Subject: 96-well deep-well plate, 1.0 mL

Hello,

We supply laboratories that prepare, mix, spin and freeze liquid samples in batches. We need a single-use deep-well plate with 96 round wells, each for 1.0 mL of watery sample. At least 5 mm of well wall must stay dry above the liquid. We expect to sell 500,000 a year and want a factory cost below €0.90 each, tooling apart.

It must fit our customers' equipment. Footprint and medium flange follow ANSI/SLAS 1 and 3: 127.76 x 85.48 mm, each ±0.25, with a 6.1 mm flange. Wells follow ANSI/SLAS 4 at 9 mm pitch, centred on the footprint. Total height may be 50 mm and empty mass 100 g. Robots squeeze the middle of the long sides with 15 N, and these may give 0.5 mm at most. Magnet bars 1 mm thick rise between the columns of wells to 12 mm above the well tips.

Plates are closed with film, heat-sealed foil, or our silicone mats, which have round plugs 7 mm across and 4 mm long. The sealer presses with 1,200 N for 5 seconds. Full plates are spun at 3,500 x g. Sealer and centrifuge carriers both have a flat, centred pad, 110 x 74 mm and 2.5 mm high.

Plates sealed with film or foil up to 0.2 mm thick get stacked, and nothing may rest on the seals. They should also stack on other plates with bodies up to 124.5 x 82.3 mm. A stray drop must not run into another well, and users must see at a glance which way round the plate lies.

Plates are stored at -80 °C, wiped with 70% ethanol or dilute bleach, and sometimes autoclaved once, empty, at 121 °C for 20 minutes.

Regards,
Purchasing, laboratory consumables

## Design

**What the loads come to**

The centrifuge sets the worst load. With 96 g of liquid in a plate of at most 100 g, 3,500 x g gives 0.196 kg x 34,335 m/s² = 6.7 kN. The sealer adds a separate case of 1,200 N, or 12.5 N a well. Handling loads are small beside these, except the robot's 15 N pinch on a thin side wall.

The grid leaves little room. At 9 mm pitch, a well that grips a 7 mm plug leaves about 2 mm for two walls and the gap between them.

**Separate tubes or a bored block**

I compare two ways to build the wells. A solid block with 6.8 mm bores has 81 - 36.3 = 44.7 mm² of plastic round each well. Over 36 mm of depth and 96 wells that is about 139 g, already past the 100 g limit, and the thick places between four wells would cool slowly and sink. It would also leave no gap for the magnets.

Separate tubes with 0.65 mm walls need about 45 g over the same depth, so I hang 96 tubes from a flat deck. A 1.0 mm tube wall would leave only 0.2 mm of mould steel between neighbours at the deck. At 0.65 mm the steel there is 0.9 mm.

**One moulding in polypropylene**

A tube block fixed into a separate frame would need a second mould and a joining station. The cost target rules that out: tubes, deck, skirt and flange are one piece.

Polystyrene softens below 121 °C. Polycarbonate survives the autoclave but costs more per kilogram. Medical-grade polypropylene takes the heat, ethanol and dilute bleach at a lower price, so I use it in its natural colour.

**Room for 1.0 mL, and for ice**

The bore is 6.8 mm below a 1 mm lead-in that opens to 7.3 mm. A 7 mm plug therefore enters freely and then seals with about 0.2 mm of squeeze. The bore narrows at 0.5° a side to a half-ball bottom, which gathers the last of the sample.

With the plate 44 mm high and the well floor at 3.6 mm, the well is 40.4 mm deep and holds 1.30 mL to the brim. A fill of 1.0 mL stands 8.4 mm below it. Frozen, it grows to 1.09 mL, about 5.8 mm below the brim, and still clears the mat's 4 mm plug.

**Standing on the tips in the centrifuge**

The spin load can go out through the flange or straight down through the wells. Through the flange, it must cross the whole plate to the edge. I estimate that the ribs there would start to yield at about 2,000 x g.

I therefore put a 4 mm flat under every tip, all in one plane 2.5 mm above the base, level with the pad. At the modelled mass of 88 g, the load is 0.184 x 34,335 = 6.3 kN, or 66 N a tip on average. Over 12.6 mm² that is 5.2 MPa, against a yield of about 30 MPa. The floor is 1.1 mm thick on the axis.

Liquid pressure near the bottom of the straight wall is 1,000 x 34,335 x 0.029 = 1.0 MPa. The hoop stress is 1.0 x 3.09 / 0.65 = 4.8 MPa.

**Tying the tubes without blocking the magnets**

The deck between the wells is only 1.0 mm thick. Ties between neighbouring tubes, 172 in all and 25.7 mm deep, turn the tubes into one deep beam. They taper from 0.85 mm at the deck to 0.4 mm at the foot; a thick root would draw sinks into the well mouths.

The ties stop 14 mm above the tips. At the magnets' full height of 12 mm, the gap between tubes is 1.38 mm, which takes the 1 mm bars. Another 32 webs join the outer tubes to the skirt.

**A side wall that bears the robot's grip**

The skirt is 1.3 mm thick. The widest bay on each long side spans 27 mm between rib centres, just where the robot grips, so the wall there is 1.5 mm. I estimate 0.2 mm of give at 19 N.

**Rims, stray drops and the cut corner**

Each mouth has its own raised rim with a land 0.5 mm wide. The rims stand 0.5 mm above the deck's margin, so the sealer's head meets them first. Its pressure on the lands is 12.5 N / 12.5 mm² = 1.0 MPa.

Round the rims the deck is sunk by 0.3 mm over 110 x 74 mm. The deck between the wells then lies 0.8 mm below the rim tops. A 6 mm chamfer on deck and skirt beside well H12 shows the plate's direction; the flange keeps its round corner for the nests.

**Stacking clear of the seals**

If the flange simply slid over the plate below, the tips would come down on the seals before anything else touched. So 12 of the webs run down into the flange and end in faces 1.5 mm above the base. These land on the margin of the lower plate and hold the tips 0.5 mm above its rims.

Eight of the 12 are buttresses, which also join their outer tube down to 7 mm above the base. The lip of the flange centres the upper plate: level with the stacking faces it leaves 124.98 x 82.70 mm inside. Nibs on the buttresses, only 0.16 mm proud of the lip, would cut the width to 82.38 mm, and to 82.13 mm on the narrowest plate allowed. A body 82.3 mm wide would then jam, so the buttresses have none. On a like plate the play is about 0.9 mm a side.

**What the mould asks for**

At 500,000 a year, injection moulding suits this many thin walls, and the single-use price needs a short cycle. Everything draws straight up or down, so the mould needs no side slides. Tubes, ties and webs have 0.5° of draft, the skirt 1° and the inside of the flange lip 3.5°. The mould parts at the foot of the flange.

Six hot drops feed the sunken deck, each in the middle of 4 x 4 wells. The farthest well floor is then about 19 mm across and 40 mm down. One central drop would need about 99 mm to reach a corner well's floor. Hot drops also leave no runner to throw away, but their gates must shut flush, or a stub could hold the foil off the rims.

The 96 bore pins draw back first and strip off the wells. The plate stays on the core until ejector pins push on the flats under the tips.

The footprint tolerance is 0.25 / 127.76 = 0.2% of the length, while the plastic shrinks by about 1.6%. Cooling must therefore be steady, and the plates must cool flat.

**From mould to sleeve**

The plate has no bought parts. Nothing is joined. The order is mould, cool flat, inspect for flash and pinholes, gauge the footprint, leak-test with air and pack in sleeves.

**Check against the brief**

- Volume: met. 1.0 mL leaves 8.4 mm of dry wall, where 5 mm is asked.
- Height and mass: met, at 44 mm of 50 mm and a modelled 88 g of 100 g.
- Footprint, flange and well grid: nominal sizes match the standards; moulded tolerances to be tested.
- Grip: to be tested; estimated at 0.2 mm.
- Magnet bars: to be tested. They end 2 mm below the ties, but play in the nest and moulding scatter can use up the 0.19 mm a side at full height.
- Mat plugs: to be tested for seal and push-in force.
- Sealer, 1,200 N: to be tested hot. Cold stress is about 1 MPa at rims and tips.
- 3,500 x g on the pad: to be tested. The corner wells also carry skirt and flange, and I estimate about 18 MPa at the edge of their flats.
- Stacking on film or foil: to be tested. A 0.2 mm seal leaves 0.3 mm on flat plates, which warp in the two plates can use up. Seals must be cut to 116 x 74 mm or less; the edges of a larger one can touch the buttresses above. The brief gives no seal size, so the buyer must confirm that theirs fit.
- Stacking on other plates: to be tested. The largest body has (82.70 - 82.3) / 2 = 0.2 mm a side across the width. The narrowest plate allowed leaves 82.70 - 0.25 = 82.45 mm inside its lip, or 0.07 mm a side, which a bowed lip can use up.
- Stray drops: to be tested. A drop that lands on a rim can still run in.
- Direction: met by the cut corner.
- Ethanol and bleach: to be tested as wipes.
- -80 °C and autoclave: to be tested. Polypropylene is brittle when frozen, and the plate must lie flat at 121 °C.
- Cost: not costed. One piece, one resin, no side slides and no runner waste serve it, but resin, machine time and packing must be priced against the €0.90 before release.

I accept three trade-offs. Without the pad, ribs and flange may keep a set above about 2,000 x g. On a plate closed with a mat, the upper plate stands on its tips and only friction locates it. A heating block that wraps the outer tubes needs slots for the eight buttresses.

design.py (build123d, millimetres) builds the pieces and their assembly, and ends with product, the parts list, where each made piece names the folder of its shop programs. Its other words: bodies: what moves as one, the first standing still; order: each copy with the way it comes from, and how far; carries: the load of its use; yearly: how many are made in a year; spec: the ratings, loads, sizes and flows of such a product.

FILE: design.py
"""96-well deep-well plate, 1.0 mL round wells: one moulding of natural polypropylene."""

from math import radians, tan

from build123d import *


# Flange: the SBS plate footprint (ANSI/SLAS 1) with the medium flange (ANSI/SLAS 3)
LENGTH = 127.76
WIDTH = 85.48
FLANGE_HEIGHT = 6.1
FLANGE_RADIUS = 3.0
LEDGE = 1.65  # the skirt stands as near over the lip as the SBS body, 124.5 x 82.3 at most, allows
LEDGE_WALL = 1.5
LIP_DRAFT = 3.5  # inside: the lip grows from the skirt's wall at its foot to the ledge's at its root; it centres the plate on any SBS body below

# Skirt and deck
HEIGHT = 44.0  # over the rims
WALL = 1.3
GRIP_WALL = 1.5  # the widest bay of each long side bears a full pinch
DECK = 1.3  # at the margin
SKIRT_DRAFT = 1.0
SKIRT_RADIUS = 2.0
ROOM_RADIUS = 1.2  # the skirt's corners inside
CUT_CORNER = 6.0  # beside H12; it shows which way round the plate lies
EDGE_RADIUS = 0.5
ROOT_RADIUS = 0.3  # where the skirt meets the ledge, and where the tubes meet the deck
FIELD_LENGTH = 110.0  # the sunken field catches stray drops below the rims
FIELD_WIDTH = 74.0
FIELD_DEPTH = 0.3
FIELD_BLEND = 0.2  # round the field and the rims, so that they wipe clean
STEP_DRAFT = 3.0  # on the field's edge and the rims

# Wells: the wells 96 grid (ANSI/SLAS 4); 1.0 mL working, 1.3 mL to the brim
COLUMNS = 12
ROWS = 8
PITCH = 9.0
BORE = 6.8
MOUTH = 7.3
LEAD_IN = 1.0
RIM = 8.4
RIM_PROUD = 0.5  # over the margin: the rims melt down under a sealer's foil before its head meets the margin
DECK_RING = 8.9  # the deck round each well, into which rim and tube blend
DRAFT = 0.5  # on bores, tubes, ties and webs
TUBE_WALL = 0.65
SHOULDER_Z = 5.8  # the round bottom begins here, outside
FLOOR_Z = 3.6  # inside it is a half ball, which leads the wall's load down into the pip
PIP = 4.0  # the flat under each tip bears on a centrifuge pad or a sealer's adaptor
PIP_Z = 2.5
PIP_HEIGHT = 0.4
PIP_DRAFT = 30.0
PIP_BLEND = 0.8

# Ties link the tubes along each column and row. Webs go on from the outer tubes to the skirt;
# they are listed from the edge to the middle, and the far sides mirror the near ones
COLUMN_WEBS = ("web", "buttress", None, "web", "rib", None)
ROW_WEBS = ("web", "web", "buttress", "web")
TIE_ROOT = 0.85  # thin against sinks in mouths and rims; the draft leaves 0.4 at the foot
WEB_ROOTS = (0.8, 1.6)  # a wedge from the well's axis out to the footprint: thin at the well, stout at the flange
WEB_Z = 16.5  # below it the gaps between all tubes are open to a block's pockets or to bar magnets
BUTTRESS_Z = 7.0  # on the outer side of eight tubes
STACK_Z = 1.5  # ribs and buttresses land on the margin of the plate below; the pips clear its foil or film
HEEL = 4.0  # the stacking face reaches so far in from the outside of the flange
RIB_TAPER = 1.0
RIB_BLEND = 2.0  # where a rib or buttress turns down toward its heel

SLOPE = tan(radians(DRAFT))
DECK_Z = HEIGHT - RIM_PROUD
CEILING_Z = DECK_Z - DECK
FIELD_Z = DECK_Z - FIELD_DEPTH
COLUMN_X = [(i - (COLUMNS - 1) / 2) * PITCH for i in range(COLUMNS)]
ROW_Y = [((ROWS - 1) / 2 - i) * PITCH for i in range(ROWS)]
WELLS = GridLocations(PITCH, PITCH, COLUMNS, ROWS)


def skirt_face(edge, z):
    """How far from the middle the outside of the skirt lies at height z; edge is the outside of the flange."""
    return edge - LEDGE - (z - FLANGE_HEIGHT) * tan(radians(SKIRT_DRAFT))


def body(inset, lip_draft, ledge_z, top, corner):
    """Flange and skirt as one solid: the outside, or with an inset the room under the deck."""
    with BuildPart() as solid:
        with BuildSketch():
            RectangleRounded(LENGTH - 2 * inset, WIDTH - 2 * inset, FLANGE_RADIUS - inset)
        extrude(amount=ledge_z, taper=lip_draft)
        with BuildSketch(Plane.XY.offset(ledge_z)) as skirt:
            Rectangle(2 * skirt_face(LENGTH / 2, ledge_z), 2 * skirt_face(WIDTH / 2, ledge_z))
            chamfer(skirt.vertices().group_by(Axis.X)[-1].sort_by(Axis.Y)[0], CUT_CORNER)
            if inset:
                offset(amount=-inset, kind=Kind.INTERSECTION)
            fillet(skirt.vertices(), corner)
        extrude(amount=top - ledge_z, taper=SKIRT_DRAFT)
        _, ledge, deck = solid.faces().filter_by(Plane.XY).sort_by(Axis.Z)
        fillet(ledge.outer_wire().edges() + deck.edges(), EDGE_RADIUS)
        fillet(ledge.inner_wires()[0].edges(), ROOT_RADIUS)
    return solid.part


def grip_panel():
    """The thicker wall inside one long side of the skirt, from rib to rib."""
    with BuildPart() as solid:
        with BuildSketch(Plane.YZ):
            side = [(skirt_face(WIDTH / 2, z), z) for z in (FLANGE_HEIGHT, DECK_Z - DECK / 2)]
            Polygon(*[(y - WALL / 2, z) for y, z in side], *[(y - GRIP_WALL, z) for y, z in reversed(side)], align=None)
        extrude(amount=-COLUMN_X[COLUMN_WEBS.index("rib")], both=True)
    return solid.part


def field():
    """The shallow recess round the wells."""
    with BuildPart() as solid:
        with BuildSketch(-Plane.XY.offset(DECK_Z)):
            RectangleRounded(FIELD_LENGTH, FIELD_WIDTH, EDGE_RADIUS)
        extrude(amount=FIELD_DEPTH, taper=STEP_DRAFT)
        fillet(solid.faces().sort_by(Axis.Z)[0].edges(), FIELD_BLEND)
    return solid.part


def tube():
    """One well before it is bored: pip, round bottom, tube, its ring of the deck and the sealing rim."""
    pip_root = (PIP / 2 + PIP_HEIGHT * tan(radians(PIP_DRAFT)), PIP_Z + PIP_HEIGHT)
    rim_top = (RIM / 2 - (HEIGHT - FIELD_Z) * tan(radians(STEP_DRAFT)), HEIGHT)
    rim_root = (RIM / 2, FIELD_Z)
    ring = [(DECK_RING / 2, FIELD_Z), (DECK_RING / 2, CEILING_Z)]
    tube_root = (BORE / 2 + TUBE_WALL, CEILING_Z)
    shoulder = (tube_root[0] - (CEILING_Z - SHOULDER_Z) * SLOPE, SHOULDER_Z)
    with BuildPart() as solid:
        with BuildSketch(Plane.XZ) as section:
            with BuildLine():
                Polyline(pip_root, (PIP / 2, PIP_Z), (0, PIP_Z), (0, HEIGHT), rim_top, rim_root, *ring, tube_root)
                wall = Line(tube_root, shoulder)
                TangentArc(shoulder, pip_root, tangent=wall % 1)
            make_face()
            for corner, radius in ((pip_root, PIP_BLEND), (tube_root, ROOT_RADIUS), (rim_root, FIELD_BLEND)):
                fillet(section.vertices().sort_by_distance(corner)[0], radius)
        revolve(axis=Axis.Z)
    return solid.part


def bore():
    """The room in one well, with a lead-in for pipette tips and mat plugs."""
    ball = BORE / 2 - (HEIGHT - LEAD_IN - FLOOR_Z - BORE / 2) * SLOPE
    with BuildPart() as solid:
        with BuildSketch(Plane.XZ):
            with BuildLine():
                wall = Polyline((0, FLOOR_Z), (0, HEIGHT), (MOUTH / 2, HEIGHT), (BORE / 2, HEIGHT - LEAD_IN), (ball, FLOOR_Z + ball))
                RadiusArc(wall @ 1, wall @ 0, ball)
            make_face()
        revolve(axis=Axis.Z)
    return solid.part


def tie(last_well):
    """A drafted wall along X through a line of tubes."""
    with BuildPart() as solid:
        with BuildSketch(-Plane.XY.offset(CEILING_Z)):
            Rectangle(2 * last_well, TIE_ROOT)
        extrude(amount=CEILING_Z - WEB_Z, taper=DRAFT)
    return solid.part


def webs(kind, edge, last_well):
    """The drafted walls along X from both ends of a line of tubes to the skirt; edge is the outside of the flange.

    A rib also runs down the skirt to the stacking face. A buttress does so from the tube's shoulder.
    """

    def in_skirt(z):
        return skirt_face(edge, z) - WALL / 2, z

    heel, lip, ledge_z = edge - HEEL, edge - WALL / 2, FLANGE_HEIGHT - WALL / 2
    up_the_wall = [(lip, ledge_z), in_skirt(ledge_z)]
    foot = {
        "web": [(last_well, WEB_Z), in_skirt(WEB_Z)],
        "rib": [(last_well, WEB_Z), (heel - RIB_TAPER, WEB_Z), (heel, STACK_Z), (lip, STACK_Z), *up_the_wall],
        "buttress": [(last_well, BUTTRESS_Z), (last_well + PITCH / 2, BUTTRESS_Z), (heel, STACK_Z), (lip, STACK_Z), *up_the_wall],
    }[kind]
    plan = [(last_well, WEB_ROOTS[0] / 2), (edge, WEB_ROOTS[1] / 2)]
    with BuildPart() as solid:
        with BuildSketch(Plane.XZ) as side:
            Polygon(*foot, in_skirt(CEILING_Z), (last_well, CEILING_Z), align=None)
            if kind != "web":
                fillet(side.vertices().sort_by_distance(foot[1])[0], RIB_BLEND)
        extrude(amount=WALL, both=True)
        with BuildSketch(-Plane.XY.offset(CEILING_Z)):
            Polygon(*[(x, -y) for x, y in plan], *reversed(plan), align=None)
        extrude(amount=CEILING_Z, taper=DRAFT, mode=Mode.INTERSECT)
    return PolarLocations(0, 2) * solid.part


def make_plate():
    columns = zip(COLUMN_X, COLUMN_WEBS + COLUMN_WEBS[::-1])
    rows = zip(ROW_Y, ROW_WEBS + ROW_WEBS[::-1])
    lines = [(Pos(X=x) * Rot(Z=90), kind, WIDTH / 2, ROW_Y[0]) for x, kind in columns]
    lines += [(Pos(Y=y), kind, LENGTH / 2, COLUMN_X[-1]) for y, kind in rows]
    with BuildPart() as plate:
        add(body(0, SKIRT_DRAFT, FLANGE_HEIGHT, DECK_Z, SKIRT_RADIUS))
        add(body(WALL, LIP_DRAFT, FLANGE_HEIGHT - LEDGE_WALL, CEILING_Z, ROOM_RADIUS), mode=Mode.SUBTRACT)
        add(PolarLocations(0, 2) * grip_panel())
        add(field(), mode=Mode.SUBTRACT)
        add([place * tie(last_well) for place, _, _, last_well in lines])
        add([place * web for place, kind, edge, last_well in lines if kind for web in webs(kind, edge, last_well)])
        add(WELLS * tube())
        add(WELLS * bore(), mode=Mode.SUBTRACT)
    return plate.part


if __name__ == "__main__":
    plate = make_plate()
    assembly = Compound(children=[
        Location((0, 0, 0)) * plate,  # Plate-1
    ])

GRIP = [0, -skirt_face(WIDTH / 2, HEIGHT / 2), HEIGHT / 2]  # the middle of a long side, between two ribs
A1 = [COLUMN_X[0], ROW_Y[0], HEIGHT]
A1_RIM = [COLUMN_X[0] - (MOUTH + RIM) / 4, ROW_Y[0], HEIGHT]
WELL_DEPTH = HEIGHT - FLOOR_Z
EMPTY, FULL = 0.86, 1.8  # the plate's weight in N, without and with 96 mL
PAD = f"centrifuge support pad {FIELD_LENGTH:g} x {FIELD_WIDTH:g} x {PIP_Z:g}"  # sold apart; it lies inside the ribs and level with the pips
NEST_DRAG = 2.4  # N, from a nest's spring of 4 N and friction of 0.3 on two sides

product = {
    "name": "96-well deep-well plate, 1.0 mL round wells",
    "yearly": 500000,
    "pieces": {"Plate": {"folder": "plate", "material": "PP medical", "finish": "clear"}},
    "bodies": {"plate": ["Plate-1"]},
    "order": [{"put": ["Plate-1"]}],
    "carries": [{"on": ["Plate-1"], "newtons": 1500}],
    "spec": {
        "size": [LENGTH, WIDTH, HEIGHT],
        "grams": 88,
        "mates": [["Plate-1", "SBS plate"], ["Plate-1", "wells 96"], ["Plate-1", "pitch 9"]],
        "wetted": ["Plate-1"],
        "meets": ["water", "ethanol", "bleach", "autoclave"],
        "range_c": [-80, 121],  # 121 C is for one autoclave run, empty and unloaded
        "rcf": 4000,  # on the support pad; in a bare carrier the ribs take a set above 2000, until the pips land on its floor
        "acts": [
            {"act": "plate grip", "mate": "gripper", "from": 0, "to": 0.2, "grip": "Plate-1", "at": GRIP,
             "by": ["both long walls bending between their ribs"], "source": "worked",
             "curve": [[0, 0], [0.2, 19]]},
            {"act": "lift", "mate": "bench", "from": 0, "to": 50, "grip": "Plate-1", "at": GRIP,
             "by": ["weight"], "source": "worked",
             "curve": [[0, 0], [0.5, EMPTY], [50, EMPTY]]},
            {"act": "plate in nest", "mate": "SBS nest", "from": 0, "to": FLANGE_HEIGHT, "grip": "Plate-1", "at": GRIP,
             "by": ["the nest's spring rubbing on the flange"], "source": "estimated for a usual nest",
             "curve": [[0, -EMPTY], [1.5, 4], [2.5, NEST_DRAG - EMPTY], [6, NEST_DRAG - EMPTY], [FLANGE_HEIGHT, 5]]},
            {"act": "pipette into a well", "mate": "tip 200", "from": 0, "to": WELL_DEPTH, "at": A1, "hold": "Plate-1",
             "by": ["the floor of the well"], "source": "travel worked, force estimated",
             "curve": [[0, 0], [WELL_DEPTH - 0.2, 0], [WELL_DEPTH, 1]]},
            {"act": "press a mat into a column of wells", "mate": "silicone sealing mat", "from": 0, "to": 4, "at": A1_RIM, "hold": "Plate-1",
             "by": ["eight silicone plugs in the bores", "back pressure"], "source": "estimated for a usual mat",
             "curve": [[0, 0], [LEAD_IN, 20], [3.8, 30], [4, 50]]},
            {"act": "roll on film", "mate": "sealing film", "from": 0, "to": 120, "at": A1_RIM, "hold": "Plate-1",
             "by": ["adhesive"], "source": "estimated for a usual film",
             "curve": [[0, 0], [2, 20], [120, 20]]},
            {"act": "plate out of nest", "mate": "SBS nest", "from": FLANGE_HEIGHT, "to": 0, "grip": "Plate-1", "at": GRIP,
             "by": ["weight", "the nest's spring rubbing on the flange"], "source": "estimated for a usual nest",
             "curve": [[FLANGE_HEIGHT, 0], [6, FULL + NEST_DRAG], [2.5, FULL + NEST_DRAG], [0, FULL]]},
            {"act": "set on a centrifuge pad", "mate": PAD, "from": 0, "to": PIP_Z, "grip": "Plate-1", "at": GRIP,
             "by": ["weight", "the pips on the pad and the flange on the carrier"], "source": "worked",
             "curve": [[0, -FULL], [PIP_Z - 0.1, -FULL], [PIP_Z, 0]]},
            {"act": "stack on another plate", "mate": "deep-well plate", "from": 0, "to": STACK_Z, "grip": "Plate-1", "at": GRIP,
             "by": ["weight", "the stacking ribs on the deck below"], "source": "worked",
             "curve": [[0, -FULL], [STACK_Z - 0.1, -FULL], [STACK_Z, 0]]},
            {"act": "seal peel", "mate": "sealing film", "from": 0, "to": 120, "at": A1_RIM, "hold": "Plate-1",
             "by": ["adhesive"], "source": "estimated for a usual film",
             "curve": [[0, 0], [3, 15], [8, 6], [112, 6], [117, 15], [120, 0]]},
        ],
    },
}
